Hand-over after the site visit: driverless tow tractor

The customer moves parts on trolleys between three factory halls. Drivers are hard to find and the routes change monthly, so they want a four-wheel autonomous robot that tows, with no guide wires or markers in the floor. Staff couple the trolleys by hand.

**Work**
- Tow 1000 kg at 2 m/s or more on the level, and climb 8% ramps.
- Work ten hours on one charge, mostly on the level.
- Match their fleet: 48 V, with 4 kW of traction power. Their chargers give 80 A.

**Fit**
- At most 850 mm wide, 1300 mm long and 1100 mm high, to pass doors and run under a conveyor.
- At most 350 kg, for the goods lift.
- Turn within an outside radius of 1.2 m without a trolley, and keep 70 mm of ground clearance.
- Trolley drawbars end in an eye 30 mm thick for a 22 mm pin, 200 mm above the floor. The hitch must bear a jerk of 5 kN.

**Safety and surroundings**
- People walk the same lanes. ISO 3691-4 applies.
- If power fails, it must stop a full trolley within 2.5 m from top speed on the level, and hold it on the ramp.
- If it breaks down, two people with hand tools must be able to roll it aside.
- It crosses open yards in rain. The halls have pale floors that must not be marked.
- People will lean on it: whatever stands up from the body must take a 100 N push.

**Business**
- About 100 a year, at a middle price. Cost matters, but downtime costs them more.
- We build industrial vehicles from sheet metal and machined parts. At this volume we can't pay for injection moulds or casting tools, and two fitters do the final assembly.

**Design reasoning**

**1. What the ramp asks**

I estimate 300 kg for the tractor, but work the loads with 330 kg to cover growth. The train then weighs 1330 kg. On 8% with 2% rolling loss it needs 1330 × 9.81 × 0.10 = 1305 N, or 196 Nm at 300 mm tyres. The trolley's share, about 1 kN, pulls on the hitch. The other cases are the 5 kN jerk, a power failure with the trolley pushing, and the 100 N push.

**2. Which wheels drive**

A driven, steered nose wheel would be compact. But the nose carries only about 118 kg, and the hitch pull takes 1000 × 0.2 / 0.77 = 260 N off it. At a friction of 0.6 it grips (1158 − 260) × 0.6 = 540 N, less than half the need.

So the rear axle drives. It carries an estimated 212 kg and gains those 260 N: (2080 + 260) × 0.6 = 1.4 kN. A 20 mm steel belly plate under the drive adds load where it helps and gives the axle a flat seat.

**3. Turning in 1.2 m**

Two steered wheels on separate kingpins need a linkage, which can't reach the angle. I use a close pair, 180 mm apart, on one post. At 80° of lock the turning centre lies 770 / tan 80° = 136 mm from the centreline, and the visor's tip sweeps about 0.99 m. The free wheels roll in opposite directions as the post turns, so they scrub little.

- **Torque:** with both brakes locked and the trolley pushing, steering takes about 0.6 × 1600 N × 0.09 m = 86 Nm. The drive is limited to 100 Nm rated and 150 Nm peak.
- **Drive:** a 400 W servo with a 60:1 gearbox and an 18:90 gear pair gives 300:1, and 60°/s at 3000 rpm.
- **Bearings:** two opposed 40 × 80 mm tapered rollers in a turned housing.
- **Structure:** the nose tyres' grip limits any pull at the ground to about 1 kN, or 330 Nm at the 10 mm nose deck. As a strip 400 mm wide and 182 mm long, the deck alone would lean by 330,000 × 182 / (210,000 × 33,300) = 0.0086 rad, or 0.5°. The side plates therefore run forward as bent cheeks, welded onto the deck.

**4. Drive train**

One 4 kW, 13 Nm motor drives through 17:83 and 15:61 gears, 19.85:1 in all, and a bevel differential. Two hub motors would save the differential but need two inverters and two gearboxes.

- **Torque:** 13 × 19.85 × 0.94 = 243 Nm, against 196 Nm.
- **Speed:** the motor's 3000 rpm would allow 900°/s at the wheels, or 2.36 m/s. The safety controller caps them at 800°/s, or 2.1 m/s, for the sake of the stop.
- **Half shafts:** 42CrMo4. The 20.2 mm neck sees 16 × 150 Nm / (π × 20.2³) = 93 MPa in shear. The outer one also carries the hub nut's 27 kN, or 84 MPa in tension; its fatigue strength with the wheel's bending is still to be calculated.
- **Beam:** gearbox, axle tubes and bearing housings centre each other by turned spigots. Only two feet touch the welded frame, so the frame needs no machining for the axle after welding.

**5. Stopping without power**

Spring brakes act on all four wheels. The motor's 7 Nm gives 7 × 19.85 / 0.15 = 930 N at the rear tyres, and the twin wheels' 2 × 45 Nm give 640 N. The ramp pulls 1044 N.

From 2.36 m/s on the level, with 1% rolling loss, the train would need 3700 J / 1700 N = 2.2 m, plus 0.24 m for each 0.1 s that the brakes take to close. That leaves them little over 0.1 s, so the safety controller caps the speed at 2.1 m/s: 2930 J / 1700 N = 1.7 m. Down 8% the same stop would take 4.5 m, so it also holds the train to 0.8 m/s wherever its tilt sensor reads over 2%.

**6. Ten hours in a low bay**

Rolling at 2 m/s takes 261 N × 2 / 0.8 = 650 W, and the electronics about 250 W. Ten hours at 80% discharge ask 11.3 kWh. Iron-phosphate cells would give about 200 Ah, or 9.6 kWh, in this bay. I choose a 300 Ah NMC pack of 14.4 kWh and 105 kg, low between the axles.

**7. Seeing people and the route**

A safety scanner sits under a visor in the nose, and a small scanner on each rear corner. A 3D lidar stands above the body on a 40 × 3 mm steel mast, inside an aluminium cage. A 100 N push at the top gives 45 Nm at the lower cable hole, the weakest section: 45,000 / 1500 mm³ = 30 MPa, or about 90 MPa at the hole's edge, against 235 MPa.

**8. Hitch**

Two 10 mm jaws stand 40 mm apart and hold a 22 mm pin. The 5 kN jerk bends the pin with 5000 × 50 / 4 = 62.5 Nm, or 60 MPa. Four M10 screws pass it to the 10 mm rear plate. As a simple beam between the side plates, that sees 2500 × 157 / 2180 = 180 MPa at the screw holes, before the belly plate and tail shelf help.

**9. Making 100 a year**

- **Frame:** S235 sheet and tube, bent and MIG-welded in a jig. The sheet is cut by laser, the 20 mm belly plate by plasma. Most fittings screw into threads in the plates.
- **Shell:** 4 mm ASA, thermoformed and routed. It needs 3° of draft and rounded edges, and only one low-cost tool.
- **Gearbox halves:** milled from aluminium block, all bearing seats in one set-up.
- **Shafts and hubs:** turned. Gears and the shafts' splines are hobbed, so the shafts need run-out room.
- **Vent hood and gear cover:** printed in ASA.
- **Rims:** turned aluminium halves that clamp the solid non-marking tyres.

**10. Bought parts**

Motor with brake and encoder, differential, steering servo, wheel brakes, battery, inverter, computer, safety controller, scanners, lidar, tyres, bearings and seals.

**11. Cables**

There are no hoses. The battery's plus lead runs through a 150 A fuse, an isolator and a contactor. The twin wheels' brake lead runs down the hollow steering post, where it only twists. The lidar's lead loops down behind the mast's head, then runs inside the mast.

**12. Assembly**

1. Weld and coat the frame; fit inverter, contactor and fuses.
2. Build the gearbox with its long axle tube and motor; lower it in. Push in the short tube and the half shafts, fit the wheels and their guards, then screw the feet down from below.
3. Fit hitch, front scanner, steering head and nose wheels.
4. Fit mast, battery, straps, electronics tray and lidar.
5. Lower the shell over the lidar, then fit top panel, visor and rear hatch.

Eight screws open the top panel over the electronics; eight more open the rear hatch over fuses and drive. Two fitters need a hoist for the 105 kg battery; their hours aren't known yet.

**13. Check against the brief**

- **1000 kg up 8%:** torque met. Grip to be tested: it needs a friction of about 0.56, or 0.59 if the tractor weighs only 300 kg, so a wet ramp may stop it. Question to the customer: do any ramps get wet, and may the trolleys there be lighter? At a friction of 0.4 a 300 kg tractor takes about 400 kg up: (1890 + 100) × 0.4 = 796 N, against 700 × 9.81 × 0.10 = 687 N.
- **2 m/s:** met, 2.36 m/s from the drive and 2.1 m/s as limited for the stop.
- **48 V, 4 kW, 80 A charging:** 48 V and 4 kW met, with 13 Nm at 3000 rpm. The socket takes 80 A, but the customer must say whether the chargers stop at the NMC pack's 13 × 4.2 = 54.6 V.
- **Ten hours:** met on paper, about 12.8 h; to be tested.
- **Size:** met, 760 × 1170 × 960 mm.
- **350 kg:** met on paper, 300 kg, or 330 kg with growth; to be weighed.
- **Turning radius:** met, about 0.99 m.
- **Ground clearance:** met, 80 mm.
- **Drawbar and 5 kN:** the drawbar fits, its 30 mm eye in a 40 mm gap 200 mm up. A straight jerk is met on paper, with 180 MPa against 235 MPa in the rear plate; fatigue at its threaded holes needs a sum, and a jerk at an angle is to be tested.
- **Stop in 2.5 m:** 1.7 m calculated on a dry floor from the capped 2.1 m/s, plus 0.21 m for each 0.1 s that the brakes take to close; to be tested. The price is slow travel downhill. On a wet floor with a friction of 0.4 a 300 kg tractor, which grips least, takes 2870 J / 1305 N = 2.2 m before that delay. There the margin is thin: the brakes must close within 0.14 s, or the cap must fall toward 2 m/s; also to be tested.
- **Hold on the ramp:** 1570 N facing down and an estimated 1390 N facing up, against 1044 N; to be tested.
- **Rolling it aside:** possible with hand tools, at 300 × 9.81 × 0.02 = 59 N plus the drive's drag, but slow: the motor brake's lever is under the screwed rear hatch, and each twin-wheel brake needs a hex key. Turning the nose by hand against the 300:1 steering drive is to be tested; if it is too stiff, the drive needs a release, which isn't in the model yet.
- **100 N push:** met at the mast; antenna, vent hood and stop buttons to be tested.
- **Rain and marking:** to be tested.
- **ISO 3691-4:** to be assessed, first to the rear: the corner scanners aren't safety scanners, and must be if it reverses among people.
- **Price:** not costed, nor is downtime: they need part prices and repair times.

I won't release it for towing among people until the stop from 2.1 m/s is tested on dry and wet floors.

design.py (build123d, millimetres) builds the pieces and their assembly, and ends with product, the parts list, where each made piece names the folder of its shop programs. Part 1 of 4:

FILE: design.py
import functools
from math import acos, atan2, cos, degrees, hypot, pi, radians, sin, sqrt, tan

from build123d import *

# Driverless tow tractor. x runs across, y rearward from the steering axis, z up from the floor.

# ---- Axes and wheels
WHEELBASE, FRONT_R, REAR_R, TYRE_W = 770, 140, 150, 100
TWIN_X, REAR_X = 90, 310  # middles of the tyres
STEER_RANGE, STEER_STOP = 90, 93
TREAD_BLOCKS, GROOVE_W, GROOVE_DEPTH, ZIGZAG = 16, 4, 6, 8
RIM_SEAT, RIM_FLANGE, RIM_BORE = 101.6, 116, 94  # seat of a 4 inch industrial rim
TYRE_BORE, TYRE_BEAD, TYRE_BASE = 98, 113, 88  # as moulded: the tyre is stretched onto its rim and squeezed between the halves
RIM_KNURL = (2, 34)  # from and to: the seat has a straight knurl, which drives the tyre
RIM_WEB, RIM_SHOULDER, RIM_HALF = 8, 42, 48
RIM_FLARE, RIM_STEP = 3, (2, 1)  # the dish's mouth: a chamfer, then the width and depth of a step
RIM_ROOT = 2  # radius under the flange, which is nowhere thinner than the barrel
WHEEL_PCD, WHEEL_SCREWS = 77, 5
HUB_D, HUB_FLANGE, HUB_FLANGE_T, HUB_END = 60, 92, 10, 26
CAP_SPIGOT, CAP_D, CAP_RIM, CAP_HEIGHT = 6, 54, 1.5, 20
CAP_NECK, PRY_GAP = 49, 2  # a screwdriver goes under the cap's rim
PRESS, SLIP, RING_PRESS, CUP_PRESS, CAP_PRESS = 0.03, 0.02, 0.015, 0.03, 0.06  # interference and play of seats, on the diameter
JOURNAL_PRESS, PILOT_PLAY = 0.01, 0.04  # k5, under an inner ring that turns; of a spigot in its register
END_FLOAT, LEAD_IN = 0.2, 0.5  # along a pair of ball bearings; chamfer of a seat

# ---- Standard parts
PITCH = {3: 0.5, 4: 0.7, 5: 0.8, 6: 1, 8: 1.25, 10: 1.5}
CLEAR = {3: 3.4, 4: 4.5, 5: 5.5, 6: 6.6, 8: 9, 10: 11}
CAP_HEAD = {3: (5.5, 2.5), 4: (7, 3), 5: (8.5, 4), 6: (10, 5), 8: (13, 6), 10: (16, 8)}  # ISO 4762: head, key
BUTTON_HEAD = {4: (7.6, 2.2, 2.5), 5: (9.5, 2.75, 3), 6: (10.5, 3.3, 4), 8: (14, 4.4, 5)}  # ISO 7380: head, height, key
BEARINGS = {"6007": (35, 62, 14), "6202": (15, 35, 11), "6204": (20, 47, 14), "6205": (25, 52, 15)}  # ISO 15
CLINCH = {5: (6.4, 8.7, 2), 6: (8.7, 11, 4)}  # clinch nuts: shank, body, height
WELD_NUT = (10.5, 14, 6.5)  # DIN 929 M8: hole, flats, height
RIVET_NUT = (6, 9, 1, 12)  # M4, closed: shank, flange, its height, length
KEYWAY = {5: 2.3, 6: 2.8, 12: 3.3}  # DIN 6885: depth in the hub, by the key's width
TAPER_BORE, TAPER_D, TAPER_T, TAPER_CONE, TAPER_CUP = 40, 80, 19.75, 18, 16  # ISO 355, 30208
# The ring that turns under its load is the tight one: the inner ring on a shaft, the outer ring in a front hub.
JOURNAL = {name: bore + JOURNAL_PRESS for name, (bore, _, _) in BEARINGS.items()}
SEAT = {name: outside for name, (_, outside, _) in BEARINGS.items()}  # H7
HUB_SEAT = {name: round(outside - RING_PRESS, 3) for name, outside in SEAT.items()}
CAP_SEAT, CUP_SEAT = HUB_SEAT["6204"], TAPER_D - CUP_PRESS

# ---- Shell
SKIN, DRAFT, WAIST_Z, NOSE_Y, TAIL_Y = 4, 3, 470, -125, 915
PLAN = [(120, 48), (0, 68), (560, 26), (150, 16)]  # half plan at the waist, from the nose: (radius, turn) or (0, length)
TOP_Z, TOP_RISE, BEVEL_DEPTH = 595, 8, 130
BEVEL = [  # x, y of the flat top's edge, and x, y of the bevel at its full depth
    (0, -98, 0, -186), (42, -89, 72, -163), (78, -62, 121, -108), (130, -1, 177, -37), (177, 74, 232, 47), (196, 160, 290, 143),
    (172, 265, 358, 260), (134, 375, 450, 372), (106, 500, 600, 500), (96, 640, 700, 680), (70, 900, 660, 1080), (0, 960, 0, 1350)]
BACK_AT, BACK_FALL, BACK_R = (505, 670), 38.6, 1500
SHOULDER_ROUND, TOP_ROUND, BACK_ROUND = 12, 24, 9
FLARE_OUT, LIP_R, LIP_ROUND, FLARE_ROUND, FLARE_TURNS = 78, 186, 14, 116, (68, 62)
ARCH_R, NOSE_EDGE_Z, FLANK_EDGE_Z, ARCH_EDGE_Z, TAIL_EDGE_Z = 179, 337, 137, 172, 280
EDGE_FALLS_Y, KNEE_Y, EDGE_RISES_Y = -72, 237, 490
NOTCH_X, NOTCH_Z, NOTCH_ROUND = 68, 451, 8
BRACKET_W, BRACKET_T, BRACKET_H, BRACKET_REACH, BRACKET_FOOT, BRACKET_STEP = 50, 3, 76, 33, (-9, 13), 44
NOSE_BRACKET_Y, FLANK_BRACKET_YS, TAIL_BRACKET_X = 128, (323, 460), 100
BOND = 0.1  # glue line
SHELL_HOLE, SHELL_WASHER = 8, (6.4, 18, 1.6)  # room for the formed shell's tolerance

# ---- On the shell
PANEL_T, PANEL_ROUND, PANEL_LAP = 3, 45, 22
PANEL_SCREW_IN, GASKET_IN, GASKET_T = 8, (14, 21), 1.5  # the rivet nuts' flanges stop the foam at two thirds
PANEL = [(108, 46), (172, 155), (140, 275), (62, 408)]  # right half, in the plane of the top
SCREEN_Y, SCREEN, SCREEN_CASE, SCREEN_DEPTH, SCREEN_SCREW_X, CLAMP_T = 185, (184, 112), (172, 100), 30, 40, 2
CLAMP_DRAW = 1  # the clamp stands off the screen's back, so that its screws spring it and pull the bezel onto the panel
CLAMP_DOWN = SCREEN_DEPTH + CLAMP_DRAW + CLAMP_T / 2
BUTTON_X, BUTTON_YS, ANTENNA_Y = 114, (125, 197), 303
ANTENNA_SEAM, ANTENNA_SLOT, ANTENNA_TURN = 22, (14, 3), 25
STOP_AT, STOP_HOLE = (203, 322), 22.5  # IEC 60947-5-1 panel hole
BAND_Z, BAND_H, BAND_T, LED_T, BAND_TURN, BAND_END, RIB_PITCH = 453, 22, 2, 2.5, 14, 6, 12
MARKER_AT, MARKER_SCREWS, MARKER_LENS = (248, 486), 44, (64, 23, 6)
LINE_LAMP_AT, LINE_LAMP, LINE_LAMP_OUT, LINE_LAMP_DIP = (418, 522), (56, 42, 48), 37, 30
STIRRUP_T, STIRRUP_W, STIRRUP_SCREWS, STIRRUP_FOOT = 2, 22, 26, (48, 42)
LEAD_HOLE, LINE_LEAD_UP, BAND_LEAD_Y = 8, 34, 70
STOP_LIFT = 0.3  # over the shell's twist

# ---- Rear hatch, over the fuses and the drive. Its places are measured round the back from the middle, and down the slope.
HATCH_X, HATCH_RUN, HATCH_T, HATCH_ROUND, HATCH_NOTCH = 220, (172, 472), 2, 30, 30
HATCH_SCREWS = [(side * x, s) for x, s in ((110, 180), (212, 250), (212, 400), (110, 464)) for side in (1, -1)]
REAR_WINDOW_X, REAR_WINDOW_YS, REAR_WINDOW_ROUND = 195, (659, 848), 12
FAN, FAN_RUN, FAN_SCREWS = (120, 120, 25), 330, [(x * 52.5, y * 52.5) for x in (-1, 1) for y in (-1, 1)]  # holes of a 120 mm fan
VENT_SLOT, VENT_XS = (86, 9), [13 * k for k in range(-3, 4)]
HOOD, HOOD_WALL, HOOD_ROUND, HOOD_BED = (136, 136, 40), 2.4, 10, 0.15  # it is bedded in sealant

THIN, PLATE, THICK = 5, 8, 10
FLOOR_Z, FLOOR_X, FLOOR_FRONT = 110, 283, 236
SIDE_X, SIDE_TOP, SIDE_BOTTOM, SIDE_R = 220, 400, 100, 172
FRONT_WALL_Y, MID_WALL_Y, REAR_WALL_Y, MAST_DECK_END = 249, 612, 850, 692
DECK_Z, DECK_FRONT = 322, -101
SHELL_GAP = 5  # round the nose deck and the front bulkhead
BELLY_T, BELLY_YS, SUMP_GAP, DRIVER_HOLE = 20, (560, 940), 4, 30
BELLY_DRAIN, BELLY_DRAINS = 8, [(x, y) for x in (-190, 190) for y in (690, 835)]
AXLE_WAY, AXLE_WAY_FLOOR = 116, SIDE_BOTTOM - 2  # the rear axle passes the side plates without touching them
CHEEK_Y, CHEEK_TURN, CHEEK_L, CHEEK_TIP, CHEEK_BEND = 208, 34, 225, 26, 12
SHELF_Z, SHELF_END = 256, 906
NOSE_PLATE_X, NOSE_PLATE_TOP = 60, 434
RAIL_D, RAIL_WALL, RAIL_X = 25, 2, 277
RAIL_Z, RAIL_NOSE_Z = FLOOR_Z + RAIL_D / 2, DECK_Z + 1
RAIL_NOSE, RAIL_APEX, RAIL_KNEE_Y, RAIL_END, RAIL_BENDS = [(68, -112), (104, -76)], (217, 46), 233, (336, 570, 150), (50, 650, 50, 50)
MUDGUARD_R, MUDGUARD_T, MUDGUARD_X, MUDGUARD_ARC, TRIM_D, TRIM_R = 167, 2, 346, 166, 12, 171
GUARD_X, GUARD_YS, GUARD_Z, GUARD_H, GUARD_FOOT, GUARD_BEND, GUARD_SCREW_IN, GUARD_SCREW_ZS = 380, (584, 950), 102, 66, 33, 6, 21, (116, 152)
GUARD_TAB_XS, GUARD_TAB_Y, GUARD_TAB_SCREWS = (230, 282), 548, [(243, 561), (269, 561)]
VISOR_TIP, VISOR_TOP, VISOR_FALL, VISOR_T, VISOR_LIP, VISOR_WING, VISOR_TONGUE = (80, -188), 458, 9.4, 3, (24, 9), (126, 128), 50
VISOR_SCREW_X, VISOR_SCREW_Z = 38, 422
SCANNER_Y, SCANNER_R, SCANNER_Z, SCANNER_SCREWS = -143, 52, 301, [(x, z) for x in (-34, 34) for z in (344, 384)]
CORNER_X, CORNER_Z, CORNER_SCREW_ZS = 352, 144, (126, 154)
HITCH_Y, HITCH_Z, HITCH_GAP, HITCH_PIN, JAW_W, JAW_NOSE = WHEELBASE + 175, 200, 40, 22, 84, 30
CLIP_WIRE, CLIP_DOWN = 4, 68  # the clip under the lower jaw
PIN_TOP, HANDLE, HANDLE_UP = 48, (10, 90), 38
LANYARD, LANYARD_HOLE, LANYARD_UP, LANYARD_AT = 1.5, 4, 22, (-28, -33)  # wire rope, from the jaws to the pin and its clip
HITCH_PLATE, HITCH_PLATE_Z, HITCH_SCREWS = (168, 104), 196, [(x, z) for x in (-63, 63) for z in (-32, 32)]

# ---- Mast and lidar
MAST_Y, MAST_D, MAST_WALL, MAST_TOP, MAST_HOLE = 640, 40, 3, 816, 44
MAST_SCREWS = [(x, y) for x in (-36, 36) for y in (-10, 36)]
HEAD_D, HEAD_T, HEAD_SPIGOT, HEAD_SCREW_DOWN = 84, 10, 28, 14
COLLAR, COLLAR_WAIST, COLLAR_RADII = (80, 62), 39, (31, 15.5)  # its oval hole grips the tube
MAST_LEAD_Z, MAST_EXIT_Z = 762, 510
POST_D, POST_H, POST_CIRCLE = 18, 35, 60
CAGE_D, CAGE_T, CAGE_TOP, ROD_D, ROD_CIRCLE, ROD_THREAD, SINK_D = 136, 6, 960, 8, 124, 9, 9
CAGE_Z = MAST_TOP + HEAD_T + POST_H
ROD_L = CAGE_TOP - CAGE_Z - 2 * CAGE_T
LIDAR_D, LIDAR_BANDS = 103, (20, 38, 14)  # base, window, cap
LIDAR_DOWEL, LIDAR_DOWELS = 4, 88.9  # the lidar's two locating holes, 3.5 inches apart

# ---- Steering
STEER_M, STEER_TEETH, PINION_TEETH, STEER_FACE, PLANET_RATIO = 2, 90, 18, 18, 60
PINION_Y = STEER_M * (STEER_TEETH + PINION_TEETH) / 2
STEER_GEAR_Z, LOWER_BEARING_Z, UPPER_BEARING_Z, POST_FOOT, POST_TOP = 295, 335, 415, 82, 447
GEAR_SEAT, AXLE_D, AXLE_PIN, NUT_THREAD, HUB_THREAD, MAGNET = 42, 32, 8, 35, 16, (12, 20, 3)
POST_BORE, POST_BORE_Z, POST_WAY, POST_WAY_Z = 20, 228, 14, 240  # the brakes' lead runs down the axis, where it twists, and leaves to the rear
HOLDER_SPIGOT, HOLDER_HEAD, SENSOR_PILOT = (POST_BORE - 0.1, 7), (24, 9), 26  # of aluminium: it holds the ring magnet 6 clear of the steel post
HOUSING_D, HOUSING_FLANGE, HOUSING_TOP, HOUSING_PCD, LID_PCD, LID_H, SENSOR_SCREWS = 100, 134, 438, 117, 90, 24, 48
GEARMOTOR_PILOT, GEARMOTOR_FLANGE, GEARMOTOR_INSET, GEARMOTOR_SHAFT = 60, (80, 80, 10), 6, 16  # square flange of an 80 mm planetary gearbox, screwed from above
PINION_TOP, PINION_HUB = 327, 30
STOP_R, STOP_PIN = 78, 10
COVER_R, COVER_LOBE, COVER_Z, COVER_WALL = 98, 46, 290.5, 2.4
COVER_SCREWS = [(-102, -12), (102, -12), (-50, 122), (50, 122)]
INNER_BEARING_X, OUTER_BEARING_X, FRONT_WASHER = 44, 89, (17, 30, 3)
# A spring-applied brake for each twin wheel: its magnet lies on a flat of the post, its discs inside the rim, and their carrier has pins in the hub's flange
POST_FLAT_X, POST_FLAT_TOP, POST_FLAT_ROUND = 17, 204, 3
WHEEL_BRAKE, DISC_PACK, BRAKE_SINK, BRAKE_BOX = (120, 20), (90, 27), (11, 6.5), (14, 24, 12)  # diameter and length of the magnet, and of the discs' case
BRAKE_SCREWS, BRAKE_THREAD, BRAKE_PIN, BRAKE_PIN_PLAY = [(x, y) for x in (-17, 17) for y in (-49, 49)], 13, 8, 0.2

# ---- Rear axle. The gearbox's own z runs across the tractor, from the joint of its halves.
# It is one rigid beam: gearbox, axle tubes and bearing housings centre each other by turned spigots, and only the tubes' two feet touch the welded frame.
GEARBOX_X = -95  # the motor with its brake has 33 of room, and leaves the input shaft in 30
FIRST_M, INPUT_TEETH, FIRST_TEETH, FIRST_FACE = 1.25, 17, 83, (18, 36)
FINAL_M, LAY_TEETH, FINAL_TEETH, FINAL_HALF, FINAL_SHIFT = 2, 15, 61, 14, 0.35
BACKLASH = 0.12
LAY_UP = FINAL_M * (LAY_TEETH + FINAL_TEETH) / 2  # the first gear's tips pass the differential's neck by 2.4
INPUT_UP = LAY_UP + FIRST_M * (INPUT_TEETH + FIRST_TEETH) / 2
CASE_W, CASE_BELOW, CASE_ABOVE, CASE_ROUND, CASE_T, LID_T, CASE_PILOT, LID_BOSS = 144, 70, 209, 14, 66, 54, (60, 4), (98, 18)
CASE_FLOOR, LID_FLOOR, DIFF_FLOOR = 39, 31, 47
CASE_ROOMS = [(0, 130, 17), (LAY_UP, 116, CASE_FLOOR), (0, 66, CASE_FLOOR), (INPUT_UP, 39, CASE_FLOOR)]  # height over the axle, diameter, depth
LID_ROOMS = [(0, 130, LID_FLOOR), (LAY_UP, 51, LID_FLOOR), (0, 88, DIFF_FLOOR)]
CASE_SEATS = [(0, SEAT["6007"], 53), (0, 52, 55), (0, 40, 62), (0, 28, 70), (LAY_UP, SEAT["6204"], 53), (LAY_UP, 38, 55), (INPUT_UP, SEAT["6202"], 50), (INPUT_UP, 26, 58), (INPUT_UP, 18, 70)]
LID_SEATS = [(0, SEAT["6007"], 61 + END_FLOAT), (0, 52, 63), (0, 40, 70), (0, 28, 76), (LAY_UP, SEAT["6204"], 45 + END_FLOAT), (LAY_UP, 38, 47),
             (INPUT_UP, SEAT["6202"], 12 + END_FLOAT), (INPUT_UP, 28, 14)]
CASE_SCREWS = [(side * x, y) for x, y in ((58, -55), (62, 42), (50, 175)) for side in (-1, 1)]
CASE_THREAD, DOWEL, PLUG = 19, (6, 10), (10, 14)  # depth of the M8 threads; diameter and depth
CASE_LEAD_INS = [(0, SEAT["6007"], CASE_FLOOR), (0, 40, 55), (LAY_UP, SEAT["6204"], CASE_FLOOR), (INPUT_UP, SEAT["6202"], CASE_FLOOR), (INPUT_UP, 26, 50)]  # mouths of the bearings' and seals' seats
LID_LEAD_INS = [(0, SEAT["6007"], DIFF_FLOOR), (0, 40, 63), (LAY_UP, SEAT["6204"], LID_FLOOR), (INPUT_UP, SEAT["6202"], 0)]
CASE_DOWELS, CASE_MOUNTS = [(-40, -62), (55, 135)], [(x, y) for x in (-44, 44) for y in (-44, 44)]  # a straight driver passes the axle tube's foot
LEVEL_PLUG, DRAIN_PLUG, DRAIN_L, DRAIN_PITCH = (-37, 47), (26, -CASE_BELOW, -18), 8, 1  # the oil stands 43 over the axle, and the first gear dips 20 into it
BREATHER_L, LEVEL_L = 12, 8  # threads; the level plug is short, to come out between the lid and the axle tube's flange
MOTOR_SQUARE, MOTOR_FLANGE, MOTOR_FLANGE_T, MOTOR_PILOT, MOTOR_D, MOTOR_L = 112, 134, 14, (80, 4), 140, 150
MOTOR_SCREWS = [(x * MOTOR_SQUARE / 2, INPUT_UP + y * MOTOR_SQUARE / 2) for x in (-1, 1) for y in (-1, 1)]
DIFF_D, DIFF_FLANGE, DIFF_PCD, DIFF_SCREWS, DIFF_THREAD = 80, 104, 92, 8, 14
SIDE_GEAR_AT, SIDE_GEAR_L, DIFF_BORE = (-22, -8), 19, 26  # a half shaft's inner end rests in its side gear alone
SPLINE_M, SPLINE_TEETH, SPLINE_BORE, SIDE_GEAR_PLAY = 0.8, 28, 21.4, 0.06  # 150 Nm press on the flanks with under 30 MPa
NECK_D, NECK_L, NECK_ROUND = 20.2, 12, 2  # the hob's run-out behind each spline
RELEASE_Z, RELEASE_RISE, RELEASE_SWING, RELEASE_L, YOKE = 30, 60, 8, 100, (132, 142, 14)  # the brake's hand release ends under the screwed rear hatch; its yoke's bore, outside and width
TUBE_D, TUBE_BORE, TUBE_FLANGE, TUBE_ROOT, TUBE_FLARE, TUBE_END = 64, 40, (140, 14), 4, 25, 216  # each end stays 4 inside its side plate
FOOT_D, FOOT_SCREW_XS, FOOT_THREAD, FOOT_SINK = 110, (179, 200), 17.5, (18, 10.5)  # a collar with a flat, which stands on the belly plate; the sink of its screws' heads
CARRIER_D, CARRIER_FLANGE, CARRIER_FLANGE_T, CARRIER_PCD, CARRIER_SCREWS, CARRIER_XS, CARRIER_THREAD = 66, 98, 14, 82, 6, (209, 281), 14
HUB_NUT_AT, HUB_WASHER = 9, (17, 40, 6)  # the hub nuts take 80 Nm: 27 kN, or 150 MPa on the shafts' shoulders

# ---- Battery and electrics
PAD, PAD_T, PAD_ROUND = (300, 40), 8, 5
GUIDE_T, GUIDE_BEVEL = 7.5, (6.5, 20)  # the guides on the bay's walls leave the battery 1 of play
# The pack holds 26 NMC cells of 150 Ah, 13 in series: 48 V, 14.4 kWh. Each is 148 x 79 x 103 and 2.7 kg, 31 l and 70 kg in all. They stand upright in three tiers
# of 395 x 296 x 115 with their busbars, 10, 10 and 6 cells; the management board and the lifting pockets share the top tier.
BATTERY = (2 * (SIDE_X - PAD_T), MID_WALL_Y - FRONT_WALL_Y - THIN - 2 * PAD_T, 365)
BATTERY_Y, BATTERY_Z = (FRONT_WALL_Y + THIN + MID_WALL_Y) / 2, FLOOR_Z + PAD_T
STRAP_YS, STRAP_W, STRAP_T, STRAP_SCREW_Z = (330, 520), 40, 3, 376
STRAP_Z = BATTERY_Z + BATTERY[2] + PAD_T
MOUNT_X, MOUNT_H = 192, 15
TRAY, TRAY_Y, TRAY_T, TRAY_LIP = (414, 270), 415, 3, 12
TRAY_Z = STRAP_Z + STRAP_T + MOUNT_H + TRAY_T
UNITS = {  # size, and place on the tray
    "Computer": ((170, 120, 52), (-90, 65)), "Converter": ((160, 90, 38), (100, 80)), "Safety controller": ((100, 84, 46), (-130, -85)),
    "Router": ((104, 76, 28), (120, -85)), "Terminal row": ((170, 46, 34), (100, 5)), "Lidar box": ((90, 30, 26), (-90, -19))}
SOCKET_D, SOCKET_H, SOCKET_PITCH = 12, 5, 20
SOCKETS = {  # the way that a unit's keyed sockets face, where their middle is, and their columns and rows
    "Computer": ((0, 1, 0), (0, 60, 28), 8, 1), "Converter": ((0, 1, 0), (40, 45, 18), 1, 1), "Safety controller": ((0, 0, 1), (0, 0, 46), 5, 4),
    "Router": ((0, -1, 0), (0, -38, 18), 5, 1), "Terminal row": ((0, 0, 1), (0, 0, 34), 8, 2), "Steering drive": ((0, 0, 1), (0, 0, 36), 5, 1),
    "Inverter": ((0, -1, 0), (0, -68, 37), 5, 1), "Lidar box": ((0, 0, 1), (0, 0, 26), 3, 1), "Tilt sensor": ((0, 0, 1), (0, 0, 24), 1, 1)}
BOARD, BOARD_AT, BOARD_INSET, BOARD_ROUND, STANDOFF_H = (110, 76, 1.6), (0, -85), 5, 3, 8
BOARD_PLUGS = {"right marker": (-40, -30), "band": (-20, -30), "horn": (20, -30), "left marker": (40, -30),
               "right line lamp": (-40, 30), "bus": (-20, 30), "supply": (20, 30), "left line lamp": (40, 30)}
INVERTER, INVERTER_AT, INVERTER_INSET = (170, 140, 53), (120, 310), 9
HEAT_PLATE_T, FIN, FIN_PITCH, FINS = 26, (2, 18), 8, 16  # its fins make upright ducts against the bulkhead
BLOWER_D, BLOWER_T, BLOWER_MOUTH, BLOWER_EARS = 90, 33, (64, 52), [(-37.5, 37.5), (37.5, -37.5)]
BLOWERS_AT = [(80, 186), (172, 186)]
INVERTER_STUDS = [(x, 58) for x in (60, 30, 0, -30, -60)]  # plus, minus and the three phases
CONTACTOR_AT, ISOLATOR_AT, CHARGER_AT, CAMERA_AT = (-110, 350), (-184, 208), (165, 190), (160, 232)
FUSE_AT, BRANCH_AT, CHARGE_FUSE_AT = (-156, 660), (-71, 655), (160, 670)  # on the mast deck, under the rear hatch
SERVO_DRIVE_AT, HORN_AT, TILT_AT = (20, 200), (-110, 190), (-98, 122)
EARS = {"Contactor": 70, "Fuse": 96, "Tilt sensor": 56, "Charging socket": 60, "Depth camera": 46, "Steering drive": 124, "Horn": 64, "Branch fuse": 56, "Charge fuse": 64}
CHARGER, CHARGER_NECK = (44, 44, 26), (34, 14)  # the socket's insulating neck takes its leads through the rear plate
ISOLATOR_FLANGE, ISOLATOR_NECK, ISOLATOR_SCREWS = (56, 56, 8), (40, 14), [(-21, -21), (21, 21)]  # it goes in from outside, as the socket does
WAY_D, CAMERA_WAY = 24, 14  # an M12 plug, 15 x 45, passes a cable way before its slit grommet goes in
REAR_WAYS, SCANNER_WAY = [(-196, 130), (196, 130)], (0, 386)
CABLE_CLAMP_X, CABLE_CLAMP_OUT, CABLE_CLAMP_SCREW = 266, 10, 12
INNER_CLAMP_AT = (840, 275)  # on each side plate, for the corner scanner's lead

SIDES = (1, -1)
UP, DOWN = (Align.CENTER, Align.CENTER, Align.MIN), (Align.CENTER, Align.CENTER, Align.MAX)
SIDE_OUT = SIDE_X + PLATE
DECK_TOP = DECK_Z + THICK
TOP = Plane(origin=(0, 0, TOP_Z), x_dir=(1, 0, 0), z_dir=(0, -sin(radians(TOP_RISE)), cos(radians(TOP_RISE))))
BACK = Plane(origin=(0, *BACK_AT), x_dir=(1, 0, 0), z_dir=(0, sin(radians(BACK_FALL)), cos(radians(BACK_FALL))))  # its y runs down the slope
GEARBOX = Plane(origin=(GEARBOX_X, WHEELBASE, REAR_R), x_dir=(0, 1, 0), z_dir=(1, 0, 0)).location


# ---- Features that many pieces share
def polar(radius, angle):
    return radius * cos(radians(angle)), radius * sin(radians(angle))


def circle_of(diameter, count, start=0):
    return [polar(diameter / 2, start + 360 * k / count) for k in range(count)]


def corners(size, inset):
    return [(x * (size[0] / 2 - inset), y * (size[1] / 2 - inset)) for x in (-1, 1) for y in (-1, 1)]


def pair(at, spacing):
    return [(at[0] + side * spacing / 2, at[1]) for side in (-1, 1)]


def both_sides(half):
    return [*half, *((-x, y) for x, y in half[::-1] if x)]


def facing(at, way):
    return Plane(origin=at, z_dir=way).location


def rod(diameter, z0, z1, at=((0, 0),), mode=Mode.ADD):
    with Locations(*[(x, y, min(z0, z1)) for x, y in at]):
        Cylinder(diameter / 2, abs(z1 - z0), align=UP, mode=mode)


def drill(diameter, z0, z1, at=((0, 0),)):
    rod(diameter, z0, z1, at, Mode.SUBTRACT)


def tap(thread, z, depth, at=((0, 0),)):
    """Blind tapped holes from z, over the depth (negative: downward), with the core hole two pitches deeper."""
    drill(thread, z, z + depth, at)
    drill(round(thread - PITCH[thread] + 0.01, 1), z, z + depth + 2 * PITCH[thread] * depth / abs(depth), at)


def lead_in(diameter, z, way, at=((0, 0),)):
    """Chamfers the mouth, at z, of bores that run up (1) or down (-1) from there."""
    with Locations(*[facing((x, y, z), (0, 0, way)) for x, y in at]):
        Cone(diameter / 2 + LEAD_IN, diameter / 2 - LEAD_IN, 2 * LEAD_IN, align=UP, mode=Mode.SUBTRACT)


def bore_along(diameter, at, way, depth):
    with Locations(facing(at, way)):
        Cylinder(diameter / 2, depth, align=UP, mode=Mode.SUBTRACT)


def tap_along(thread, at, way, depth):
    with Locations(facing(at, way)):
        tap(thread, 0, depth)


def block(size, z, at=((0, 0),), radius=2, mode=Mode.ADD):
    with BuildSketch(Plane.XY.offset(z)) as plan:
        with Locations(*at):
            RectangleRounded(size[0], size[1], radius)
    extrude(plan.sketch, size[2], mode=mode)


def stepped(start, steps, bore=False, lead=0.5):
    """(radius, z) along a turned face. Each step is (diameter, z where it ends); every outer corner has a lead-in chamfer."""
    sign, points = -1 if bore else 1, []
    for k, (diameter, end) in enumerate(steps):
        for z, neighbour, way in ((steps[k - 1][1] if k else start, k - 1, 1), (end, k + 1, -1)):
            drop = min(lead, sign * (diameter - steps[neighbour][0]) / 2) if 0 <= neighbour < len(steps) else lead
            points += [(diameter / 2 - sign * drop, z), (diameter / 2, z + way * drop)][::way] if drop > 0 else [(diameter / 2, z)]
    points = [(round(r, 4), round(z, 4)) for r, z in points]
    return [p for k, p in enumerate(points) if not k or p != points[k - 1]]


def turned(outside, inside=None):
    """The body of revolution between two profiles."""
    with BuildSketch(Plane.XZ) as half:
        with BuildLine():
            Polyline(*outside, *(inside[::-1] if inside else [(0, outside[-1][1]), (0, outside[0][1])]), close=True)
        make_face()
    revolve(half.sketch, Axis.Z)


def round_root(diameter, z, radius):
    """Rounds the corner where a turned diameter meets its shoulder at z."""
    fillet([e for e in edges().filter_by(GeomType.CIRCLE) if abs(2 * e.radius - diameter) + abs(e.arc_center.Z - z) < 0.001], radius)


def rounded_outline(points, radius):
    with BuildSketch() as outline:
        with BuildLine():
            Polyline(*points, close=True)
        make_face()
        fillet(outline.vertices(), radius)
    return outline.sketch


def half_tooth(module, count, r, shift=0.0, backlash=BACKLASH / 2):
    """Half the angle that an involute tooth of 20 degrees spans at this radius."""
    pitch, angle = module * count / 2, radians(20)
    involute = lambda at: tan(roll := acos(min(pitch * cos(angle) / at, 1))) - roll
    return degrees((module * (pi / 2 + 2 * shift * tan(angle)) - backlash) / (2 * pitch) + involute(pitch) - involute(r))


def teeth(module, count, shift=0.0):
    """Involute spur teeth; one tooth is centred on +x."""
    tip, root = module * (count / 2 + 1 + shift), module * (count / 2 - 1.25 + shift)
    low, step = root + 0.3 * module, 360 / count
    middle, edges = (low + tip) / 2, []
    for k in range(count):
        at = lambda r, side, turn=k * step: polar(r, turn + side * half_tooth(module, count, r, shift))
        edges += [Edge.make_three_point_arc(at(low, -1), at(middle, -1), at(tip, -1)), Edge.make_line(at(tip, -1), at(tip, 1)),
                  Edge.make_three_point_arc(at(tip, 1), at(middle, 1), at(low, 1)),
                  Edge.make_three_point_arc(at(low, 1), polar(root, (k + 0.5) * step), at(low, -1, (k + 1) * step))]
    return Face(Wire(edges))


def spline_outline(play=0.0):
    """Corners of the broach that cuts a bore for a half shaft's spline."""
    radii = [SPLINE_BORE / 2 - 0.1, SPLINE_M * (SPLINE_TEETH / 2 + 0.2), SPLINE_M * (SPLINE_TEETH / 2 + 1.2)]
    return [polar(r, 360 * k / SPLINE_TEETH + side * half_tooth(SPLINE_M, SPLINE_TEETH, r, backlash=-play)) for k in range(SPLINE_TEETH) for side in (-1, 1) for r in radii[::-side]]


def splined_bore(z0, z1, play=0.0):
    with BuildSketch(Plane.XY.offset(z0)) as section:
        Polygon(*spline_outline(play), align=None)
    extrude(section.sketch, z1 - z0, dir=(0, 0, 1), mode=Mode.SUBTRACT)


def hub_keyway(key, z0, z1):
    """DIN 6885 keyway in a bore, toward +x."""
    with Locations((0, 0, z0)):
        Box(key[0] / 2 + KEYWAY[key[1]], key[1], z1 - z0, align=(Align.MIN, Align.CENTER, Align.MIN), mode=Mode.SUBTRACT)


def shaft_keyway(key):
    """DIN 6885 key seat, toward +x. A key is (shaft, width, height, length, depth in the shaft, z of its middle)."""
    shaft, width, height, length, depth, z = key
    with BuildSketch(Plane.YZ.offset(shaft / 2 - depth)) as seat:
        with Locations((0, z)):
            SlotOverall(length, width, rotation=90)
    extrude(seat.sketch, height, mode=Mode.SUBTRACT)


def flange(a, b, leaf, thickness, radius, angle=90):
    """A flange bent down from the edge a to b of a sheet that lies on z = 0, left of that edge. leaf: its far corners, as (along, out)."""
    a, b, up = Vector(a), Vector(b), Vector(0, 0, thickness)
    along = (b - a).normalized()
    out, axis = along.cross(Vector(0, 0, 1)), Axis(a - Vector(0, 0, radius), along)
    bend = Solid.revolve(Face(Wire.make_polygon([a, b, b + up, a + up])), angle, axis)
    flat = Solid.extrude(Face(Wire.make_polygon([a, *(a + along * s + out * reach for s, reach in leaf), b])), up)
    return [bend, flat.rotate(axis, angle)]


def bent_strip(points, thickness, radius):
    """The section of a strip that is bent one way only, along these points of its middle."""
    with BuildSketch() as section:
        with BuildLine():
            FilletPolyline(*points, radius=radius + thickness / 2)
        trace(line_width=thickness)
    return section.sketch


# ---- Shell
def plan_edges(grow, runs=PLAN):
    """The shell's half plan from the nose on, this much outside the waist."""
    at, heading, edges = Vector(0, NOSE_Y - grow), 0, []
    for radius, size in runs:
        way = Vector(polar(1, heading))
        if radius:
            centre = at + Vector(polar(radius + grow, heading + 90))
            edges.append(Edge.make_three_point_arc(*(centre + Vector(polar(radius + grow, heading - 90 + size * k / 2)) for k in range(3))))
            heading += size
        else:
            edges.append(Edge.make_line(at, at + way * size))
        at = edges[-1] @ 1
    return edges


def growth(z):
    return (WAIST_Z - z) * tan(radians(DRAFT))


def plan_face(grow, rear=1100):
    edges = plan_edges(grow)
    end = edges[-1] @ 1
    edges += [Edge.make_line(end, (end.X, rear)), Edge.make_line((end.X, rear), (0, rear))]
    with BuildSketch() as plan:
        with BuildLine():
            add(edges)
            mirror(about=Plane.YZ)
        make_face()
    return plan.sketch


def roof(inset):
    """All that lies under the flat top and the bevel round it."""
    rows = [(-a, b, -c, d) for a, b, c, d in BEVEL[:0:-1]] + BEVEL[:-1]
    curves = [Edge.make_spline([row[k:k + 2] for row in rows], periodic=True, parameters=list(range(len(rows) + 1))) for k in (0, 2)]
    count, rings = 3 * len(rows), []
    spots = [[Vector(curve.geom_adaptor().Value(k / 3)) for k in range(count)] for curve in curves]
    for own, depth in zip(spots, (0, BEVEL_DEPTH)):
        moved = []
        for k in range(count):
            inward = Vector(0, 0, 1).cross(own[(k + 1) % count] - own[k - 1]).normalized()
            moved.append(own[k] + inward * inset * tan(atan2(BEVEL_DEPTH, (spots[0][k] - spots[1][k]).dot(inward)) / 2))
        rings.append(TOP.offset(-depth - inset) * Wire([Edge.make_spline(moved, periodic=True, parameters=list(range(count + 1)))]))
    return Solid.make_loft([*rings, Pos(0, 0, -800) * rings[1]], ruled=True)


def flare(inset):
    """The swelling of the flank round a rear wheel."""
    flank = (plan_edges(growth(REAR_R))[-1] @ 1).X
    with BuildPart() as swelling:
        with BuildSketch(Plane.XZ) as profile:
            with BuildLine():
                lip = JernArc((LIP_R, FLARE_OUT - inset), (1, 0), LIP_ROUND - inset, -FLARE_TURNS[0])
                hollow = JernArc(lip @ 1, lip % 1, FLARE_ROUND + inset, FLARE_TURNS[1])
                Polyline(hollow @ 1, ((hollow @ 1).X, -40), (0, -40), (0, FLARE_OUT - inset), lip @ 0)
            make_face()
        revolve(axis=Axis.Z, revolution_arc=180)
        extrude(swelling.faces().filter_by(Plane.XZ), 80, dir=(0, -1, 0))
    return Plane(origin=(flank, WHEELBASE, REAR_R), x_dir=(0, 1, 0), z_dir=(cos(radians(DRAFT)), 0, sin(radians(DRAFT)))) * swelling.part


@functools.cache
def shell_form(inset):
    """The shell's outer body, or the room this far inside it."""
    back = Plane(origin=(0, *BACK_AT), x_dir=(1, 0, 0), z_dir=(0, cos(radians(BACK_FALL)), -sin(radians(BACK_FALL))))
    tail = Plane(origin=(0, TAIL_Y - inset, TAIL_EDGE_Z), x_dir=(1, 0, 0), z_dir=(0, -cos(radians(DRAFT)), -sin(radians(DRAFT))))
    depth = lambda p: -TOP.to_local_coords(p).Z - inset
    on_back = lambda p: abs(hypot((q := back.to_local_coords(p)).X, q.Y - BACK_R) - BACK_R + inset) < 0.01
    level = lambda e: abs((run := e @ 1 - e @ 0).Z) < hypot(run.X, run.Y)
    walls, swelling = Pos(0, 0, SIDE_BOTTOM) * plan_face(growth(SIDE_BOTTOM) - inset), flare(inset)
    with BuildPart() as form:
        extrude(walls, 700, dir=(0, 0, 1), taper=DRAFT)
        add(roof(inset), mode=Mode.INTERSECT)
        add([swelling, swelling.mirror(Plane.YZ)])
        with Locations(back.location * Pos(0, BACK_R)):
            Cylinder(BACK_R - inset, 3000, rotation=(0, 0, 90), mode=Mode.INTERSECT)
        split(bisect_by=tail)
        split(bisect_by=Plane.XY.offset(FLOOR_Z))
        fillet([e for e in form.edges() if level(e) and not on_back(e @ 0.5) and all(15 < depth(e @ u) < BEVEL_DEPTH for u in (0, 0.5, 1))], SHOULDER_ROUND - inset)
        fillet([e for e in form.edges() if abs(depth(e @ 0.5)) < 0.01 and not on_back(e @ 0.5)], TOP_ROUND - inset)
        fillet([e for e in form.edges() if (e @ 0.5).Z > FLOOR_Z + 1 and (on_back(e @ 0.5) or abs(tail.to_local_coords(e @ 0.5).Z) < 0.01)], BACK_ROUND - inset)
    return form.part


@functools.cache
def on_skin(start, way, inset=0):
    """The plane that touches the shell where this ray leaves it: z points out, x is level."""
    hits = shell_form(inset).find_intersection_points(Axis(start, way))
    point, normal = max(hits, key=lambda hit: hit[0].dot(Vector(way)))
    normal = normal if normal.dot(Vector(way)) > 0 else -normal
    return Plane(origin=point, x_dir=Vector(0, 0, 1).cross(normal), z_dir=normal).location


def flank_place(at, side):
    return on_skin((0, *at), (side, 0, 0))


def marker_place(side):
    """A marker lamp rises to the rear, as the top does."""
    return flank_place(MARKER_AT, side) * Rot(0, 0, side * TOP_RISE)


def stop_place(side):
    return on_skin((side * STOP_AT[0], STOP_AT[1], WAIST_Z), (0, 0, 1))


def back_place(round_by, run, out=0):
    """The plane that touches the shell's back this far round from its middle and down its slope, lifted by out."""
    return BACK.location * Pos(0, 0, -BACK_R) * Rot(0, degrees(round_by / BACK_R), 0) * Pos(0, run, BACK_R + out)


def panel_screws():
    """One in the middle of each edge of the top panel."""
    ring = [Vector(p) for p in both_sides(PANEL)]
    spots = [(a + b) / 2 + Vector(0, 0, 1).cross(b - a).normalized() * PANEL_SCREW_IN for a, b in zip(ring, ring[1:] + ring[:1])]
    return [(round(p.X, 1), round(p.Y, 1)) for p in spots]


def fitting_holes():
    """Diameter and place of each hole for a stop button, a rivet nut, a lamp's screw or a lead."""
    holes = [(STOP_HOLE, stop_place(side)) for side in SIDES] + [(LEAD_HOLE, flank_place((BAND_LEAD_Y, BAND_Z + BAND_H / 2), -1))]
    holes += [(RIVET_NUT[0], TOP.location * Pos(x, y)) for x, y in panel_screws()] + [(RIVET_NUT[0], back_place(*at)) for at in HATCH_SCREWS]
    for side in SIDES:
        marker, lamp = marker_place(side), flank_place(LINE_LAMP_AT, side)
        holes += [(CLEAR[4], marker * Pos(x, y)) for x, y in pair((0, 0), MARKER_SCREWS)] + [(LEAD_HOLE, marker)]
        holes += [(CLEAR[5], lamp * Pos(x, y)) for x, y in pair((0, 0), STIRRUP_SCREWS)] + [(LEAD_HOLE, lamp * Pos(0, LINE_LEAD_UP))]
    return holes


def lower_edge():
    """The shell's lower edge, seen from the side."""
    on_arch = lambda z, side: (WHEELBASE + side * sqrt(ARCH_R ** 2 - (z - REAR_R) ** 2), z)
    with BuildLine() as edge:
        FilletPolyline((-160, NOSE_EDGE_Z), (EDGE_FALLS_Y, NOSE_EDGE_Z), (KNEE_Y, FLANK_EDGE_Z), radius=40)
        Polyline((KNEE_Y, FLANK_EDGE_Z), (EDGE_RISES_Y, FLANK_EDGE_Z), on_arch(ARCH_EDGE_Z, -1))
        ThreePointArc(on_arch(ARCH_EDGE_Z, -1), (WHEELBASE, REAR_R + ARCH_R), on_arch(TAIL_EDGE_Z, 1))
        Line(on_arch(TAIL_EDGE_Z, 1), (960, TAIL_EDGE_Z))
    return edge.wire()


def top_window():
    """The opening under the top panel, seen from above."""
    inside = offset(Polygon(*both_sides(PANEL), align=None), -PANEL_LAP, kind=Kind.INTERSECTION)
    points = sorted(((v.X, v.Y * cos(radians(TOP_RISE))) for v in inside.vertices() if v.X > 0), key=lambda p: p[1])
    return rounded_outline(both_sides(points), PANEL_ROUND - PANEL_LAP)


def rear_window():
    """The edge of the opening under the rear hatch, seen from above. It runs into the mast's hole, so the shell lifts off past the lidar."""
    half = [(MAST_HOLE / 2, MAST_Y), (MAST_HOLE / 2, REAR_WINDOW_YS[0]), *((REAR_WINDOW_X, y) for y in REAR_WINDOW_YS)]
    with BuildLine() as edge:
        FilletPolyline(*both_sides(half), radius=REAR_WINDOW_ROUND)
    return edge.wire()


def make_shell():
    outside, inside = (shell_form(inset).faces().sort_by(Axis.Z) for inset in (0, SKIN))
    skin = Solid(Shell([*outside[1:], *inside[1:], Face(outside[0].outer_wire(), [inside[0].outer_wire()])]))
    edge, window, opening, holes = lower_edge(), top_window(), rear_window(), fitting_holes()
    with BuildPart() as shell:
        add(skin)
        with BuildSketch(Plane.YZ):
            with BuildLine():
                add(edge)
                Polyline(edge @ 1, ((edge @ 1).X, 0), ((edge @ 0).X, 0), edge @ 0)
            make_face()
        extrude(amount=400, both=True, mode=Mode.SUBTRACT)
        with BuildSketch(Plane.XZ.offset(60)):
            with Locations((0, NOTCH_Z)):
                RectangleRounded(2 * NOTCH_X, 200, NOTCH_ROUND, align=(Align.CENTER, Align.MAX))
        extrude(amount=100, mode=Mode.SUBTRACT)
        extrude(Pos(0, 0, WAIST_Z) * window, 300, dir=(0, 0, 1), mode=Mode.SUBTRACT)
        with BuildSketch(Plane.XY.offset(DECK_Z)):
            with BuildLine():
                add(opening)
                ThreePointArc(opening @ 1, (0, MAST_Y - MAST_HOLE / 2), opening @ 0)
            make_face()
        extrude(amount=400, dir=(0, 0, 1), mode=Mode.SUBTRACT)
        add([place * Solid.make_cylinder(diameter / 2, 4 * SKIN, Plane.XY.offset(-2 * SKIN)) for diameter, place in holes], mode=Mode.SUBTRACT)
    return shell.part


def bracket_places():
    """Each bonded bracket stands on the frame, its +x against the wall; the origin is its screw."""
    rays = [((0, NOSE_BRACKET_Y, DECK_TOP), (side, 0, 0)) for side in SIDES] + [((0, y, FLOOR_Z), (side, 0, 0)) for y in FLANK_BRACKET_YS for side in SIDES]
    rays += [((side * TAIL_BRACKET_X, WHEELBASE, SHELF_Z), (0, 1, 0)) for side in SIDES]
    places = []
    for (x, y, z), way in rays:
        wall = Plane(on_skin((x, y, z + BRACKET_STEP), way, SKIN))
        out = Vector(wall.z_dir.X, wall.z_dir.Y).normalized()
        hollow = BRACKET_W ** 2 / (8 * PLAN[2][0]) if y == NOSE_BRACKET_Y else 0
        places.append(Plane(wall.origin - Vector(0, 0, BRACKET_STEP) - out * (BRACKET_REACH + hollow), out, (0, 0, 1)).location)
    return places


def bracket_screws(first, last):
    return [(round(p.position.X, 2), round(p.position.Y, 2)) for p in bracket_places()[first:last]]


def make_shell_bracket():
    middle, leaf = BRACKET_T / 2, BRACKET_REACH - BOND - BRACKET_T / 2
    points = [*((x, middle) for x in BRACKET_FOOT), (leaf, BRACKET_STEP), (leaf - (BRACKET_H - BRACKET_STEP) * tan(radians(DRAFT)), BRACKET_H)]
    section = bent_strip(points, BRACKET_T, BRACKET_T)
    with BuildPart() as bracket:
        extrude(Plane.XZ * section, BRACKET_W / 2, both=True)
        drill(CLINCH[6][0], 0, BRACKET_T)
    return bracket.part


def make_top_panel():
    outline = rounded_outline(both_sides(PANEL), PANEL_ROUND)
    with BuildPart() as panel:
        extrude(outline, PANEL_T, dir=(0, 0, 1))
        block((SCREEN_CASE[0] + 1, SCREEN_CASE[1] + 1, PANEL_T), 0, [(0, SCREEN_Y)], mode=Mode.SUBTRACT)
        drill(12.3, 0, PANEL_T, [(side * BUTTON_X, y) for side in SIDES for y in BUTTON_YS])
        drill(16.3, 0, PANEL_T, [(0, ANTENNA_Y)])
        with Locations(*[(x, y, PANEL_T) for x, y in panel_screws()]):
            CounterSinkHole(CLEAR[4] / 2, SINK_D / 2, counter_sink_angle=90)
    return panel.part


def make_panel_gasket():
    outline = rounded_outline(both_sides(PANEL), PANEL_ROUND)
    outer, inner = (offset(outline, -inset) for inset in GASKET_IN)
    with BuildPart() as gasket:
        extrude(outer - inner, GASKET_T, dir=(0, 0, 1))
    return gasket.part


HATCH_IN, HATCH_OUT = RIVET_NUT[2], RIVET_NUT[2] + HATCH_T  # over the shell


def back_layer(inner, outer, round_by, runs):
    """A rolled layer between two heights over the shell's back; the origin lies on the back, in its middle."""
    turn, axis = degrees(round_by / BACK_R), Axis((0, 0, -BACK_R), (0, 1, 0))
    section = Face(Wire.make_polygon([(0, runs[0], inner), (0, runs[1], inner), (0, runs[1], outer), (0, runs[0], outer)]))
    return Solid.revolve(section.rotate(axis, -turn), 2 * turn, axis)


def make_rear_hatch():
    on_hatch = lambda *at: BACK.location.inverse() * back_place(*at)
    with BuildPart() as hatch:
        add(back_layer(HATCH_IN, HATCH_OUT, HATCH_X, HATCH_RUN))
        fillet(hatch.edges().sort_by(SortBy.LENGTH)[:4], HATCH_ROUND)
        with BuildSketch():
            with Locations((0, HATCH_RUN[0])):
                SlotOverall(2 * HATCH_NOTCH, MAST_HOLE, rotation=90)
        extrude(amount=2 * HATCH_OUT, mode=Mode.SUBTRACT)
        with BuildSketch(*[on_hatch(x, FAN_RUN) for x in VENT_XS]):
            SlotOverall(*VENT_SLOT, rotation=90)
        extrude(amount=2 * HATCH_OUT, mode=Mode.SUBTRACT)
        with Locations(*[on_hatch(*at) for at in HATCH_SCREWS], *[on_hatch(x, FAN_RUN + y) for x, y in FAN_SCREWS]):
            Cylinder(CLEAR[4] / 2, 2 * HATCH_OUT, align=UP, mode=Mode.SUBTRACT)
    return hatch.part


def make_hatch_gasket():
    length = HATCH_RUN[1] - HATCH_RUN[0]
    with BuildPart() as gasket:
        with BuildSketch():
            with Locations((0, sum(HATCH_RUN) / 2)):
                for inset, mode in zip(GASKET_IN, (Mode.ADD, Mode.SUBTRACT)):
                    RectangleRounded(2 * (HATCH_X - inset), length - 2 * inset, HATCH_ROUND - inset, mode=mode)
            with Locations((0, HATCH_RUN[0])):
                Rectangle(MAST_HOLE, length, mode=Mode.SUBTRACT)
        extrude(amount=30, both=True)
        add(back_layer(0, GASKET_T, HATCH_X, HATCH_RUN), mode=Mode.INTERSECT)
    return gasket.part


def make_vent_hood():
    """Keeps the rain off the fan; it is open down the slope."""
    with BuildPart() as hood:
        block(HOOD, 0, radius=HOOD_ROUND)
        block((HOOD[0] - 2 * HOOD_WALL, HOOD[1] - 2 * HOOD_WALL, HOOD[2] - HOOD_WALL), 0, radius=HOOD_ROUND - HOOD_WALL, mode=Mode.SUBTRACT)
        with Locations((0, HOOD[1] / 2)):
            Box(HOOD[0] - 2 * HOOD_ROUND, 2 * HOOD_ROUND, HOOD[2] - HOOD_WALL, align=UP, mode=Mode.SUBTRACT)
        rod(12, 0, HOOD[2], FAN_SCREWS)
        drill(5, 0, 12, FAN_SCREWS)
        add(back_layer(-HATCH_OUT, HATCH_OUT + HOOD_BED, HATCH_X, (-HOOD[1], HOOD[1])), mode=Mode.SUBTRACT)
    return hood.part


def make_screen_clamp():
    reach, depth = SCREEN_CASE[1] / 2 + 6, CLAMP_DOWN - PANEL_T
    section = bent_strip([(-reach, depth), (-reach, 0), (reach, 0), (reach, depth)], CLAMP_T, CLAMP_T)
    with BuildPart() as clamp:
        extrude(Plane.YZ * section, SCREEN_SCREW_X + 12, both=True)
        drill(CLEAR[4], -CLAMP_T, CLAMP_T, pair((0, 0), 2 * SCREEN_SCREW_X))
    return clamp.part


def band_line(grow):
    """The line of the light band round the nose, from one end to the other."""
    half = plan_edges(grow, [*PLAN[:2], (PLAN[2][0], BAND_TURN), (0, BAND_END)])
    front = Edge.make_three_point_arc(Vector(-(half[0] @ 1).X, (half[0] @ 1).Y), half[0] @ 0, half[0] @ 1)
    return [*(e.mirror(Plane.YZ) for e in half[:0:-1]), front, *half[1:]]


def band_face(inner, outer):
    lines = [Wire(band_line(grow)) for grow in (inner, outer)]
    ends = [sorted((line @ 0, line @ 1), key=lambda p: p.X) for line in lines]
    return Face(Wire([*lines[0].edges(), *lines[1].edges(), *(Edge.make_line(a, b) for a, b in zip(*ends))]))


BAND_IN = growth(BAND_Z) + BOND + LED_T


def rib_offsets():
    count = int(Wire(band_line(BAND_IN)).length / 2 / RIB_PITCH)
    return [k * RIB_PITCH for k in range(-count, count + 1)]


def make_light_band():
    face, outer = band_face(BAND_IN, BAND_IN + BAND_T), Wire(band_line(BAND_IN + BAND_T))
    spots = [0.5 + s / Wire(band_line(BAND_IN + BAND_T / 2)).length for s in rib_offsets()]
    with BuildPart() as band:
        extrude(face, BAND_H, dir=(0, 0, 1))
        with Locations(*[Plane(outer @ u, outer % u, (0, 0, 1)).location for u in spots]):
            Box(0.3, 0.56, BAND_H, align=UP, mode=Mode.SUBTRACT)
    return band.part


def make_led_strip():
    face = band_face(BAND_IN - LED_T, BAND_IN)
    with BuildPart() as strip:
        extrude(face, BAND_H, dir=(0, 0, 1))
    return strip.part

def make_stirrup():
    half = LINE_LAMP[0] / 2 + STIRRUP_T / 2
    reach = LINE_LAMP_OUT + STIRRUP_W / 2
    section = bent_strip([(-half, reach), (-half, STIRRUP_T / 2), (half, STIRRUP_T / 2), (half, reach)], STIRRUP_T, 2)
    with BuildPart() as stirrup:
        extrude(Plane.XZ * section, STIRRUP_W / 2, both=True)
        fillet(stirrup.edges().filter_by(Axis.X).group_by(Axis.Z)[-1], STIRRUP_W / 2 - 1)
        block((*STIRRUP_FOOT, STIRRUP_T), 0, [(0, (STIRRUP_W - STIRRUP_FOOT[1]) / 2 - 1)], radius=8)
        drill(CLEAR[5], 0, STIRRUP_T, pair((0, 0), STIRRUP_SCREWS))
        bore_along(CLEAR[5], (-2 * half, 0, LINE_LAMP_OUT), (1, 0, 0), 4 * half)
    return stirrup.part


# ---- Frame. A flat plate keeps the tractor's own coordinates in its plane.
def make_floor():
    half = [(FLOOR_X, FLOOR_FRONT), (FLOOR_X, GUARD_YS[0] - 6), (SIDE_OUT - 1, GUARD_YS[0] - 6), (SIDE_OUT - 1, MID_WALL_Y + THIN)]
    outline, screws = rounded_outline(both_sides(half), 4), bracket_screws(2, 6)
    with BuildPart() as floor:
        extrude(outline, THIN, dir=(0, 0, 1))
        drill(SHELL_HOLE, 0, THIN, screws)
        drill(WELD_NUT[0], 0, THIN, both_sides(GUARD_TAB_SCREWS))
    return floor.part


def foot_spots():
    return [(side * x, WHEELBASE) for side in SIDES for x in FOOT_SCREW_XS]


def belly_plate_blank():
    heads = 8 + SUMP_GAP
    screws, window = bracket_screws(6, 8), (GEARBOX_X - LID_T - heads, GEARBOX_X + CASE_T + TUBE_FLANGE[1] + heads)
    with BuildPart() as plate:
        block((2 * SIDE_X, BELLY_YS[1] - BELLY_YS[0], BELLY_T), 0, [(0, sum(BELLY_YS) / 2)], radius=10)
        block((window[1] - window[0], CASE_W + 2 * SUMP_GAP, BELLY_T), 0, [(sum(window) / 2, WHEELBASE)], radius=SUMP_GAP, mode=Mode.SUBTRACT)
        drill(DRIVER_HOLE, 0, BELLY_T, screws)
        drill(BELLY_DRAIN, 0, BELLY_T, BELLY_DRAINS)
        drill(CLEAR[10], 0, BELLY_T, foot_spots())
    return plate.part


def make_belly_plate():
    """A heavy plate under the drive: its flat top takes both feet of the rear axle, and it loads the driven wheels. The sump and its drain plug stand in a window."""
    blank = belly_plate_blank()
    with BuildPart() as plate:
        add(blank)
        drill(FOOT_SINK[0], 0, FOOT_SINK[1], foot_spots())
    return plate.part


def guard_screws():
    return [(GUARD_YS[1] - GUARD_SCREW_IN, z) for z in GUARD_SCREW_ZS]


def on_axle(points):
    return [(WHEELBASE + y, REAR_R + z) for y, z in points]


def make_left_side_plate():
    cheek_h, arch = SIDE_TOP - DECK_TOP, on_axle([polar(SIDE_R, 52), polar(SIDE_R, 7)])
    with BuildSketch() as axle_way:
        with Locations((WHEELBASE, REAR_R)):
            Circle(AXLE_WAY / 2)
        split(bisect_by=Plane.XZ.offset(-AXLE_WAY_FLOOR), keep=Keep.BOTTOM)
    with BuildPart() as plate:
        with BuildSketch():
            with BuildLine():
                Polyline(arch[0], (MAST_DECK_END + 30, SIDE_TOP), (CHEEK_Y, SIDE_TOP), (CHEEK_Y, DECK_TOP), (FRONT_WALL_Y + THIN, DECK_TOP), (FRONT_WALL_Y + THIN, FLOOR_Z),
                         (MID_WALL_Y + THIN, FLOOR_Z), (MID_WALL_Y + 40, FLOOR_Z), (MID_WALL_Y + 60, SIDE_BOTTOM - 10), (GUARD_YS[1] - 90, SIDE_BOTTOM - 10),
                         (GUARD_YS[1] - 4, SIDE_BOTTOM), (GUARD_YS[1] - 4, arch[1][1]), arch[1])
                RadiusArc(arch[1], arch[0], -SIDE_R)
            make_face()
            with Locations((BATTERY_Y - 6, 262)):
                RectangleRounded(270, 160, 30, mode=Mode.SUBTRACT)
            add(axle_way.sketch, mode=Mode.SUBTRACT)
        extrude(amount=PLATE)
        add(flange((CHEEK_Y, SIDE_TOP), (CHEEK_Y, DECK_TOP), [(cheek_h - CHEEK_TIP, CHEEK_L), (cheek_h, CHEEK_L)], PLATE, CHEEK_BEND, CHEEK_TURN))
        drill(4, 0, PLATE, [(INNER_CLAMP_AT[0] + CABLE_CLAMP_SCREW, INNER_CLAMP_AT[1])])
        drill(8, 0, PLATE, [(y, STRAP_SCREW_Z) for y in STRAP_YS])
        drill(CLEAR[8], 0, PLATE, guard_screws())
    return plate.part


def make_right_side_plate():
    left = make_left_side_plate()
    with BuildPart() as plate:
        mirror(left, Plane.XY)
    return plate.part


def make_front_bulkhead():
    flank, rail = lambda z: ((plan_edges(growth(z) - SKIN - SHELL_GAP)[-1] @ 1).X, z), RAIL_X - RAIL_D / 2 - 2
    half = [(rail, FLOOR_Z), (rail, FLANK_EDGE_Z + 4), flank(FLANK_EDGE_Z + 4), flank(DECK_TOP), (SIDE_X, DECK_TOP), (SIDE_X, SIDE_TOP)]
    with BuildPart() as wall:
        with BuildSketch():
            Polygon(*both_sides(half), align=None)
        extrude(amount=THIN)
    return wall.part


def inverter_screws():
    return [(INVERTER_AT[0] + x, INVERTER_AT[1] + z) for x, z in corners(INVERTER, INVERTER_INSET)]


def make_mid_bulkhead():
    half = [(SIDE_X - 30, FLOOR_Z), (SIDE_X - 30, 175), (SIDE_X, 175), (SIDE_X, SIDE_TOP - PLATE)]
    with BuildPart() as wall:
        with BuildSketch():
            Polygon(*both_sides(half), align=None)
        extrude(amount=THIN)
        drill(5, 0, THIN, inverter_screws() + pair(CONTACTOR_AT, EARS["Contactor"]))
        drill(4, 0, THIN, [(at[0] - x, at[1] + z) for at in BLOWERS_AT for x, z in BLOWER_EARS])
    return wall.part


def stop_pins():
    turn = STEER_STOP + degrees(2 * atan2(STOP_PIN / 2, sqrt(STOP_R ** 2 - STOP_PIN ** 2 / 4)))
    return [polar(STOP_R, -90 + side * turn) for side in SIDES]


def gearmotor_screws():
    return [(x, PINION_Y + y) for x, y in corners(GEARMOTOR_FLANGE, GEARMOTOR_INSET)]


def nose_deck_blank():
    (x0, y0), (x1, y1) = RAIL_NOSE
    along = Vector(x1 - x0, y1 - y0).normalized()
    beside = Vector(x0, y0) + Vector(-along.Y, along.X) * RAIL_D / 2
    at = lambda y: (beside.X + (y - beside.Y) * along.X / along.Y, y)
    edge = plan_edges(growth(DECK_TOP) - SKIN - SHELL_GAP)[2:]
    screws = bracket_screws(0, 2)
    with BuildPart() as deck:
        with BuildSketch():
            with BuildLine():
                Polyline((0, DECK_FRONT), at(DECK_FRONT), at(y1 + 8), (x1, y1 + 24), edge[0] @ 0)
                add(edge)
                Polyline(edge[-1] @ 1, ((edge[-1] @ 1).X, FRONT_WALL_Y), (0, FRONT_WALL_Y))
                mirror(about=Plane.YZ)
            make_face()
        extrude(amount=THICK, dir=(0, 0, 1))
        drill(HOUSING_D, 0, THICK)
        drill(8, 0, THICK, circle_of(HOUSING_PCD, 6))
        drill(GEARMOTOR_PILOT, 0, THICK, [(0, PINION_Y)])
        drill(6, 0, THICK, gearmotor_screws())
        drill(SHELL_HOLE, 0, THICK, screws)
        drill(STOP_PIN - PRESS, 0, THICK, stop_pins())
        drill(CLEAR[4], 0, THICK, COVER_SCREWS)
        drill(5, 0, THICK, pair(SERVO_DRIVE_AT, EARS["Steering drive"]) + pair(HORN_AT, EARS["Horn"]) + pair(TILT_AT, EARS["Tilt sensor"]))
    return deck.part


def make_nose_deck():
    blank = nose_deck_blank()
    with BuildPart() as deck:
        add(blank)
        lead_in(HOUSING_D, THICK, -1)
        lead_in(GEARMOTOR_PILOT, THICK, -1, [(0, PINION_Y)])
    return deck.part


def make_nose_plate():
    with BuildPart() as plate:
        with Locations((0, DECK_TOP)):
            Box(2 * NOSE_PLATE_X, NOSE_PLATE_TOP - DECK_TOP, PLATE, align=(Align.CENTER, Align.MIN, Align.MIN))
        fillet(plate.edges().filter_by(Axis.Z).group_by(Axis.Y)[-1], 6)
        drill(CLEAR[5], 0, PLATE, SCANNER_SCREWS)
        drill(6, 0, PLATE, pair((0, VISOR_SCREW_Z), 2 * VISOR_SCREW_X))
        drill(20, 0, PLATE, [SCANNER_WAY])
    return plate.part
